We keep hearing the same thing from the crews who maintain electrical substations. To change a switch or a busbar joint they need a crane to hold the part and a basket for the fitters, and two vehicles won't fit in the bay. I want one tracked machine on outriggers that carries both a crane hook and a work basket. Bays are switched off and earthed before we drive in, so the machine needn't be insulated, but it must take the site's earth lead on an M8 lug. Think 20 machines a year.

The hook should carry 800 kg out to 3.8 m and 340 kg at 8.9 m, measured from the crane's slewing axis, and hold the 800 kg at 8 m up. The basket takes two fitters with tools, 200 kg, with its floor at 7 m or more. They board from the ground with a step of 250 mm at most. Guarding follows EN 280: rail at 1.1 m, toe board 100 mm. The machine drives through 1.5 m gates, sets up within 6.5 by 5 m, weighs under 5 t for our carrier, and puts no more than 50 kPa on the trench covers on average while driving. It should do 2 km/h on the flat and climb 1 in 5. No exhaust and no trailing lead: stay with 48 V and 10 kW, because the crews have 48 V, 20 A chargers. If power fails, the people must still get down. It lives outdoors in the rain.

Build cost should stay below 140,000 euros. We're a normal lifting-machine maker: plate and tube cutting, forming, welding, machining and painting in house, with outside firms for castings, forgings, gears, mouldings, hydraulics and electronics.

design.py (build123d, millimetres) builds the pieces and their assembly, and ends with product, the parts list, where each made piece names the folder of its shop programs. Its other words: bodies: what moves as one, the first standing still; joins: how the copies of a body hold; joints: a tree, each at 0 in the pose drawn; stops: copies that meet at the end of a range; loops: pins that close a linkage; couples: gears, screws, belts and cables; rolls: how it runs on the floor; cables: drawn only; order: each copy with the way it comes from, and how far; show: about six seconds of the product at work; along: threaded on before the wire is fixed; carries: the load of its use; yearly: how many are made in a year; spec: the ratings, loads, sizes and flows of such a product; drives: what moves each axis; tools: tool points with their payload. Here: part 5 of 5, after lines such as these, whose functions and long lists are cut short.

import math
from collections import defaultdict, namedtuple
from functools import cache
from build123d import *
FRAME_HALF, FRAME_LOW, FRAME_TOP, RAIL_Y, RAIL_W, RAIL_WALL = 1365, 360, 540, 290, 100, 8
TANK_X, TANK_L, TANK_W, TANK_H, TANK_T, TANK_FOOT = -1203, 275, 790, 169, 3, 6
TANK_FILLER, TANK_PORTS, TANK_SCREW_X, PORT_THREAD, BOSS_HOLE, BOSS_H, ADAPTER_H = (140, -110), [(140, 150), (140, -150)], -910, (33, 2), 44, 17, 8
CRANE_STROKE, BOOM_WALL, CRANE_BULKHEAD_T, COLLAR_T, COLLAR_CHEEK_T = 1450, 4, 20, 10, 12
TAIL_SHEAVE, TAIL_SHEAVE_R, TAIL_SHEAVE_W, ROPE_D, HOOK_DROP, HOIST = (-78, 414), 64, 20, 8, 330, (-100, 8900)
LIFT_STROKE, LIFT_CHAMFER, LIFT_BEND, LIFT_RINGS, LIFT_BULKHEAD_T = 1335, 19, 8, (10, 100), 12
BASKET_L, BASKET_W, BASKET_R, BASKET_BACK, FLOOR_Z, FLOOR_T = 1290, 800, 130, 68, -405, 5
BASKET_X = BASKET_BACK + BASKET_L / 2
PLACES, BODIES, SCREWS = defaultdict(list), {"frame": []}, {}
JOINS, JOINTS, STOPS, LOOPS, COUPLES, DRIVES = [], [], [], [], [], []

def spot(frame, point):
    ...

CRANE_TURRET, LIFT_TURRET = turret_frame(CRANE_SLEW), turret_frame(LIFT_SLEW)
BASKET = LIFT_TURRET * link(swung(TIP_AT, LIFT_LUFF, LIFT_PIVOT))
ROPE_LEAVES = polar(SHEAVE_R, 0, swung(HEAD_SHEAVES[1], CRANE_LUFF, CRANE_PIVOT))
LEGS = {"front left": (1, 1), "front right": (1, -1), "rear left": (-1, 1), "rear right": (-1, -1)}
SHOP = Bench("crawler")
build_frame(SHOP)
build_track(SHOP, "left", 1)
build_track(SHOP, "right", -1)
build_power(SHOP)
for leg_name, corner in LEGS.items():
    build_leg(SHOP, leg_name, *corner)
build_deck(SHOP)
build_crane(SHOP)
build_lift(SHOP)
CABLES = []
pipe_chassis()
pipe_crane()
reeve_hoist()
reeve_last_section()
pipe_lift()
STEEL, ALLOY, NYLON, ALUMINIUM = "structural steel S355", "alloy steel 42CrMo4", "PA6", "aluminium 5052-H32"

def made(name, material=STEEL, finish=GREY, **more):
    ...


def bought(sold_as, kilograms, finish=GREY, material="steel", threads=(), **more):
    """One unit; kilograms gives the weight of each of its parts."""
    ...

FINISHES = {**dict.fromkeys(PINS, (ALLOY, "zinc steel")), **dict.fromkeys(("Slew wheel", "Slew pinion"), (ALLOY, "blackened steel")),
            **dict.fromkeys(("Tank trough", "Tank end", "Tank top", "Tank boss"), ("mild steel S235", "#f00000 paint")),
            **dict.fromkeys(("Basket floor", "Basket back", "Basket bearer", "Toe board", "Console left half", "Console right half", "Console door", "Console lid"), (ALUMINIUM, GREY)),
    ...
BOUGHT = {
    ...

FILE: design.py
    **bought("hydraulic orbital motor 80 mL, 190 N m", {"Slew motor": 2.4, "Slew motor shaft": 0.6}),
    **bought("hydraulic winch motor 10 kN, 14 mL, planetary gearbox 30 : 1, spring disc brake, encoder", {"Winch": 21, "Winch drum": 17}),
    **bought("forged hook 1.6 t with swivel rope socket", {"Hook": 1.6}),
    **bought("spring cable reel 6 m with slip ring, length and angle sensor", {"Cable reel": 1.6}, "black plastic", NYLON),
}
SUCTION_PORT, RETURN_PORT = ([TANK_X + x, y, FRAME_TOP + TANK_FOOT - BOSS_H] for x, y in TANK_PORTS)


def lift_to(luff):
    """The basket stays level while its boom luffs."""
    return {"lift luff": luff, "basket level": -luff}


product = {
    "name": "Two-boom substation crawler",
    "yearly": 20,
    "pieces": {**{k: v for name in PLACES if name not in BOUGHT for k, v in made(name, *FINISHES.get(name, ())).items()}, **BOUGHT},
    "bodies": BODIES,
    "joins": JOINS,  # welds are MAG in steel and TIG in aluminium, dressed flush at the swing hubs; screws in tapped holes have thread locker, which isn't listed
    "joints": JOINTS,
    "stops": STOPS,
    "loops": LOOPS,
    "couples": COUPLES,
    "drives": DRIVES,
    "rolls": {"along": [1, 0, 0], "wheels": [["left track", "Sprocket-1"], ["right track", "Sprocket-2"]]},  # the sprockets drive it through the belts, which lie on the ground
    "tools": [{"on": "Hook-1", "at": spot(CRANE_TURRET, (ROPE_LEAVES[0], 0, ROPE_LEAVES[1] - HOOK_DROP - 288)), "payload_kg": 800},  # to 3.8 m out; beyond that 30 kN m, or 340 kg at 8.9 m
              {"on": "Basket floor-1", "at": spot(BASKET, (BASKET_X, 0, FLOOR_Z)), "payload_kg": 200}],
    "cables": CABLES,
    "order": SHOP.steps,
    "show": [{"move": {"deck slew": -35, "crane slew": -60, "crane luff": -10, "winch": -1800, **lift_to(-20), "lift slew": 8}, "seconds": 2.2},
             {"move": {"deck slew": 0, "crane slew": -7, "crane luff": -50, **{f"crane telescope {n}": -CRANE_STROKE for n in (1, 2, 3)}, "winch": 0,
                       **lift_to(-60), **{f"lift telescope {n}": -LIFT_STROKE for n in (1, 2, 3)}, "lift slew": -96}, "seconds": 2.2},
             {"move": {**{f"{leg} lift": 45 for leg in LEGS}, "roll": 800}, "seconds": 1.4}],
    "carries": [{"on": ["Basket floor-1"], "newtons": 2000}, {"on": ["Head pin-1"], "newtons": 8000}],
    "spec": {"grams": 3700000,
             "volts": 48, "watts": 10000,
             "flows": [{"of": "oil", "bar": 0.1, "in": RETURN_PORT, "out": SUCTION_PORT, "bore": 18}]},  # only the tank; the rest runs in hoses and bought units
}
